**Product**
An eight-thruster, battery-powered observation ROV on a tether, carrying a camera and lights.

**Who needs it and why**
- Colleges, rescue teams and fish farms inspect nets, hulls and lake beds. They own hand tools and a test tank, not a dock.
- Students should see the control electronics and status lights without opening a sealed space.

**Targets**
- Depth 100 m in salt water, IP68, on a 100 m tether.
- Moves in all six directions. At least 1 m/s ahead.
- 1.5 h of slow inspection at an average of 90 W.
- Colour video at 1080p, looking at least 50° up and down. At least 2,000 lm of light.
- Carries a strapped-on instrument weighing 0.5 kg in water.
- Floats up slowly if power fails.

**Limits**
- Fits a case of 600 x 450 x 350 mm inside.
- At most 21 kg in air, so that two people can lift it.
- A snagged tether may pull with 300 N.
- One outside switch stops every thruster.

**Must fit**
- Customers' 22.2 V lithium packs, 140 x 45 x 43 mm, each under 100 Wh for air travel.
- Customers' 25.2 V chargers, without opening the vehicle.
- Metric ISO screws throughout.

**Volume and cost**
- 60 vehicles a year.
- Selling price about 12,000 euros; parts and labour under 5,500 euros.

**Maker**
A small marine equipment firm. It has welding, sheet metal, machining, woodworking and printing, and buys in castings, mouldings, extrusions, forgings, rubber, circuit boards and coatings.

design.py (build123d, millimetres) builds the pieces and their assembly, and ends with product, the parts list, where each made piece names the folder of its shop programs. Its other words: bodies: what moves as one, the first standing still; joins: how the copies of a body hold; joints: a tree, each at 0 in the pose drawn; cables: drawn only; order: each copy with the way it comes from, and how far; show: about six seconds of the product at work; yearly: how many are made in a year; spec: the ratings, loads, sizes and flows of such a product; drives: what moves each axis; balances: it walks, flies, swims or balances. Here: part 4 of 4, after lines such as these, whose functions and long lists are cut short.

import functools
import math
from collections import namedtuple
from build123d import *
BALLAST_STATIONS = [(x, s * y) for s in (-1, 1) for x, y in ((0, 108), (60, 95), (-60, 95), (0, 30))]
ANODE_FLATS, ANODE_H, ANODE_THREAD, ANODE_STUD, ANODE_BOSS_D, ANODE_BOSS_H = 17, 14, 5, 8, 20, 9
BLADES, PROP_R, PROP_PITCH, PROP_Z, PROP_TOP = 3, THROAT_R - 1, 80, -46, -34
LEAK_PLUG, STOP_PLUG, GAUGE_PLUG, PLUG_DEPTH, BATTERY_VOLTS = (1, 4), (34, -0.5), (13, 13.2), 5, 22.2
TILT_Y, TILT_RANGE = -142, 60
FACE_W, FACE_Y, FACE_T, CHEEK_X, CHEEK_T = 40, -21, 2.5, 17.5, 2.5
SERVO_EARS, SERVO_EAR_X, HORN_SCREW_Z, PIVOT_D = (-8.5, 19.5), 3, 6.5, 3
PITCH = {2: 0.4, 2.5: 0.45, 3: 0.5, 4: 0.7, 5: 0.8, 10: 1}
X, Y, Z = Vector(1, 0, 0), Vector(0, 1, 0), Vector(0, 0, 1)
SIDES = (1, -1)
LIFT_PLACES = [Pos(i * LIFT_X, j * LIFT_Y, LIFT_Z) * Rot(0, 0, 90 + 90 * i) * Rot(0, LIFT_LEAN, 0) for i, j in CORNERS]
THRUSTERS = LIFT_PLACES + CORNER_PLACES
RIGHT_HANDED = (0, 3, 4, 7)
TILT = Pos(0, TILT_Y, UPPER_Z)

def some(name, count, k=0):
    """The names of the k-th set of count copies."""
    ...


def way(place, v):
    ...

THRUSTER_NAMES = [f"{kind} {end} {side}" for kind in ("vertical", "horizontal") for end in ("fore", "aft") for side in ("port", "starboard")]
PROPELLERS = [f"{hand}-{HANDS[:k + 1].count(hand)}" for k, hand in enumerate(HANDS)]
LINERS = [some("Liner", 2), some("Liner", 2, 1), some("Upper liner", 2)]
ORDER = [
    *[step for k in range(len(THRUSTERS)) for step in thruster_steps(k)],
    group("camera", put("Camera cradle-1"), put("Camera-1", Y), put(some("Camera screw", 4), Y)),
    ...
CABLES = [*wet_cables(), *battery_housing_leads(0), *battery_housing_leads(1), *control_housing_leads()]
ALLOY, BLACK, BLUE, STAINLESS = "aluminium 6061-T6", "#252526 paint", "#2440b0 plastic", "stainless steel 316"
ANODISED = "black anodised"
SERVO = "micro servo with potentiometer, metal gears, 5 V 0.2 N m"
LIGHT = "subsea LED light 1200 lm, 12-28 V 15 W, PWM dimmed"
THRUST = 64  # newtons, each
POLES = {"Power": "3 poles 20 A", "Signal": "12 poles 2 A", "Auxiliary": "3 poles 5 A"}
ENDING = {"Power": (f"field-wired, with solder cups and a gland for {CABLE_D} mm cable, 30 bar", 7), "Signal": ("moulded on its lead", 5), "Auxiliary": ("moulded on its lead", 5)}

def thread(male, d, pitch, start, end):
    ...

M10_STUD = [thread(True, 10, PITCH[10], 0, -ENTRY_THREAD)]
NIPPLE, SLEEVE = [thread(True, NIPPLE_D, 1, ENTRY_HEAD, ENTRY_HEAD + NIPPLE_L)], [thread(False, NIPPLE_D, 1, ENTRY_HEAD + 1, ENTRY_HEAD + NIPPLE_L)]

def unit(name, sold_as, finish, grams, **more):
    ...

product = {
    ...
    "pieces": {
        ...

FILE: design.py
        **{k: v for kind, poles in POLES.items() for k, v in (
            unit(f"{kind} socket", f"subsea bulkhead connector M10 x 1, keyed, {poles}, 30 bar", ANODISED, 9, material=ALLOY, threads=M10_STUD + NIPPLE)
            | unit(f"{kind} plug", f"angled subsea cable plug with M12 x 1 locking sleeve, keyed, {poles}, {ENDING[kind][0]}", "black plastic", ENDING[kind][1], material="acetal (POM)", threads=SLEEVE)).items()},
        **unit("Charge cap", "pressure-tight blind cap M12 x 1 for a subsea connector", "black plastic", 2, material="acetal (POM)", threads=SLEEVE),
        **unit("Blanking plug", "blanking plug M10 x 1", ANODISED, 7, material=ALLOY, threads=M10_STUD),
        **unit("Relief valve", "pressure relief valve M10 x 1, opens at 0.5 bar, with vacuum test port", "red anodised aluminium", 11, material=ALLOY, threads=M10_STUD),
        # An anode's thread and seat are masked for the anodising and go together dry: its stud bonds it to the bare metal
        **unit("Anode", "sacrificial anode, aluminium-zinc-indium, hexagon 17 x 14, cast on an A4 stud M5 x 8", "aluminium", 12, threads=[thread(True, ANODE_THREAD, PITCH[ANODE_THREAD], 0, -ANODE_STUD)]),
        **unit("Main switch", "subsea rotary stop switch M10 x 1, two poles, gold contacts, 30 V 2 A", "red anodised aluminium", 18, material=ALLOY, threads=M10_STUD),
        **unit("Depth sensor", "depth and temperature sensor 30 bar, I2C, M10 x 1", "red anodised aluminium", 9, material=ALLOY, threads=M10_STUD),
        **unit("Battery", "LiPo battery 6S 22.2 V 3.3 Ah 50C with balancing protection board and thermistor, XT90", "#303030 plastic", 520),
        **unit("Battery strap", "hook-and-loop strap 16 x 450", "black fabric", 6, material="fabric"),
        **unit("Speed controller", "reversible brushless motor driver (ESC) 30 A, 3-6S, PWM input", "#202060 plastic", 22),
        **unit("Computer", "Raspberry Pi 4 single-board computer 5 V 6 W with heat sink", "#1f6b3a plastic", 52),
        **unit("Autopilot", "autopilot with IMU, compass, barometer and an output for an outside status light, 5 V 1.5 W, on foam tape", "light grey plastic", 38),
        **unit("Tether modem", "power-line Ethernet modem 7-28 V 2.5 W", "#8a8f98 plastic", 42),
        **unit("Leak probe", "self-adhesive leak probe with sponge tip, 3.3-5 V", "white plastic", 1),
        **unit("Light guide", "press-in light guide 3 x 6.5 with 4 mm head", "clear", 0.1, material="acrylic"),
        **unit("Camera", "low-light USB camera module 1080p, 32 x 32, M12 lens, 5 V 1 W", "black plastic", 14),
        **unit("Tilt servo", SERVO, "black plastic", 12),
        **unit("Servo horn", SERVO, "aluminium", 1.5, threads=[{"male": False, "d": 2, "pitch": PITCH[2], "from": [CHEEK_X, 0, s * HORN_SCREW_Z], "to": [CHEEK_X - 2.5, 0, s * HORN_SCREW_Z]} for s in SIDES]),
        **unit("Light", LIGHT, ANODISED, 95, material=ALLOY), **unit("Light bezel", LIGHT, "stainless steel", 4, material=STAINLESS), **unit("Light window", LIGHT, "clear", 1, material="glass"),
        **unit("Tether socket", "in-line subsea tether connector, 2 poles, metal shell, with moulded tail", ANODISED, 16, material=ALLOY),
    },
    # Each rotor runs in its two bushes; two screws off the axis drive its propeller, either way round
    "bodies": {
        "frame": ["Base plate-1"],
        **{f"rotor {name}": [PROPELLERS[k], *[f"{part}-{k + 1}" for part in ("Rotor bell", "Magnet ring", "Shaft", "Shaft collar", "Collar screw")], *some("Thrust washer", 2, k), *some("Propeller screw", 2, k)]
           for k, name in enumerate(THRUSTER_NAMES)},
        "camera": ["Camera cradle-1", "Camera-1", "Servo horn-1", *some("Horn screw", 2), *some("Camera screw", 4)],
    },
    "joins": [
        *[[f"{a}-{k + 1}", f"{b}-{k + 1}", how] for k in range(len(THRUSTERS))
          for a, b, how in (("Stator", "Stator base", "glue"), ("Magnet ring", "Rotor bell", "glue"), ("Shaft", "Rotor bell", "press"), ("Tail cone", "Duct", "snap"))],
        *[[bush, f"Stator base-{k + 1}", "press"] for k in range(len(THRUSTERS)) for bush in some("Bush", 2, k)],
        *[[f"Lead potting-{k + 1}", f"Duct-{k + 1}", "glue"] for k in range(len(THRUSTERS))],
        *[[tie, f"Deck-{k + 1}", "tie"] for k in range(2) for tie in (*some("Edge tie", 2, k), f"Deck tie-{k + 1}")],
        # The standoffs are clinched into the trays
        *[[standoff, tray, "press"] for k, tray in enumerate(("Battery tray-1", "Battery tray-2", "Control tray-1")) for standoff in some("Standoff", 4, k)],
        *[[standoff, "Control tray-1", "press"] for standoff in some("Computer standoff", 4)],
        *[[guide, "Control tray-1", "press"] for guide in some("Light guide", 2)],
        *[[f"Battery strap-{h + 1}", f"Battery box-{h + 1}", "tie"] for h in range(2)],
        *[[f"Grommet-{k + 1}", f"Hanger-{k + 1}", "glue"] for k in range(len(LIFT_PLACES))], ["Pivot pin-1", "Camera mount-1", "glue"],
        *[[nut, "Base plate-1", "press"] for nut in some("Ballast nut", len(BALLAST_STATIONS))], *[[f"Cap dowel-{h + 1}", f"Flange-{h + 4}", "press"] for h in range(3)],
        *[[f"Side float-{k + 1}", f"Upright-{k + 1}", "glue"] for k in range(2)],
        # These are stuck on with double-sided tape, heat-conducting under the speed controllers, and can be peeled off
        *[[module, f"Battery tray-{h + 1}", "glue"] for h in range(2) for module in (*some("Speed controller", 4, h), f"Battery pad-{h + 1}")],
        ["Autopilot-1", "Control tray-1", "glue"], ["Tether modem-1", "Control tray-1", "glue"],
        *[[probe, seat, "glue"] for probe, seat in zip(some("Leak probe", 3), ("Flange-4", "Flange-5", "Upper tray ring-1"))],
        *[[f"Light clamp-{k + 1}", f"Light liner-{k + 1}", "clamp"] for k in range(2)],
        *[[f"{clamp}-{k + 1}", liner, "clamp"] for h, clamp in enumerate(("Yoke", "Yoke", "Top clamp")) for k, liner in enumerate(LINERS[h])],
    ],
    "joints": [
        *[{"name": name, "type": "hinge", "on": "frame", "moves": f"rotor {name}", "at": list((place * Pos(0, 0, PROP_Z)).position), "axis": way(place, Z)} for name, place in zip(THRUSTER_NAMES, THRUSTERS)],
        {"name": "camera tilt", "type": "hinge", "on": "frame", "moves": "camera", "at": list(TILT.position), "axis": [1, 0, 0], "range": [-TILT_RANGE, TILT_RANGE]},
    ],
    "drives": [
        *[{"joint": name, "by": [f"Stator-{k + 1}", f"Magnet ring-{k + 1}"], "rated": 0.5, "peak": 0.7, "speed": 22800} for k, name in enumerate(THRUSTER_NAMES)],
        {"joint": "camera tilt", "by": ["Tilt servo-1", "Servo horn-1"], "rated": 0.07, "peak": 0.2, "speed": 400},
    ],
    "cables": CABLES,
    "order": ORDER,
    "show": [
        {"move": {name: -1080 if k in RIGHT_HANDED else 1080 for k, name in enumerate(THRUSTER_NAMES[:4])}, "seconds": 1.5, "steady": True},
        {"light": True, "seconds": 0.3},
        {"move": {"camera tilt": TILT_RANGE, **{name: (1 if k in RIGHT_HANDED else -1) * (-1800 if k < 4 else -1080 if k < 6 else 1080) for k, name in enumerate(THRUSTER_NAMES)}}, "seconds": 1.5, "steady": True},
        {"move": {"camera tilt": -TILT_RANGE, **{name: (1 if k in RIGHT_HANDED else -1) * (-2520 if k < 4 else -2520 if k < 6 else 2520) for k, name in enumerate(THRUSTER_NAMES)}}, "seconds": 1.7, "steady": True},
        {"move": {"camera tilt": 0, **dict(zip(THRUSTER_NAMES[4:], (-1440, 3600, -1440, 3600)))}, "seconds": 1.2, "steady": True},
    ],
    "spec": {"size": [506, 388, 309], "grams": 19000, "volts": BATTERY_VOLTS, "ip": 68, "depth_m": 100, "run_hours": 1.5, "watts": 90, "use": "underwater, salt water",
             # A snatch of twice the weight on the tether, half the weight on a lifting eye and on a handle, and full thrust on a horizontal duct and on one side's vertical ones
             "loads": [{"on": "Tether eye-1", "newtons": 340, "way": [0, 0.8, 0.6]}, *[{"on": copy, "newtons": 95, "way": [0, 0, 1]} for copy in ("Lifting eye-1", "Handle-1")],
                       *[{"on": f"Duct-{k + 1}", "newtons": THRUST, "way": way(THRUSTERS[k], Z)} for k in (4, 0, 2)]]},
}
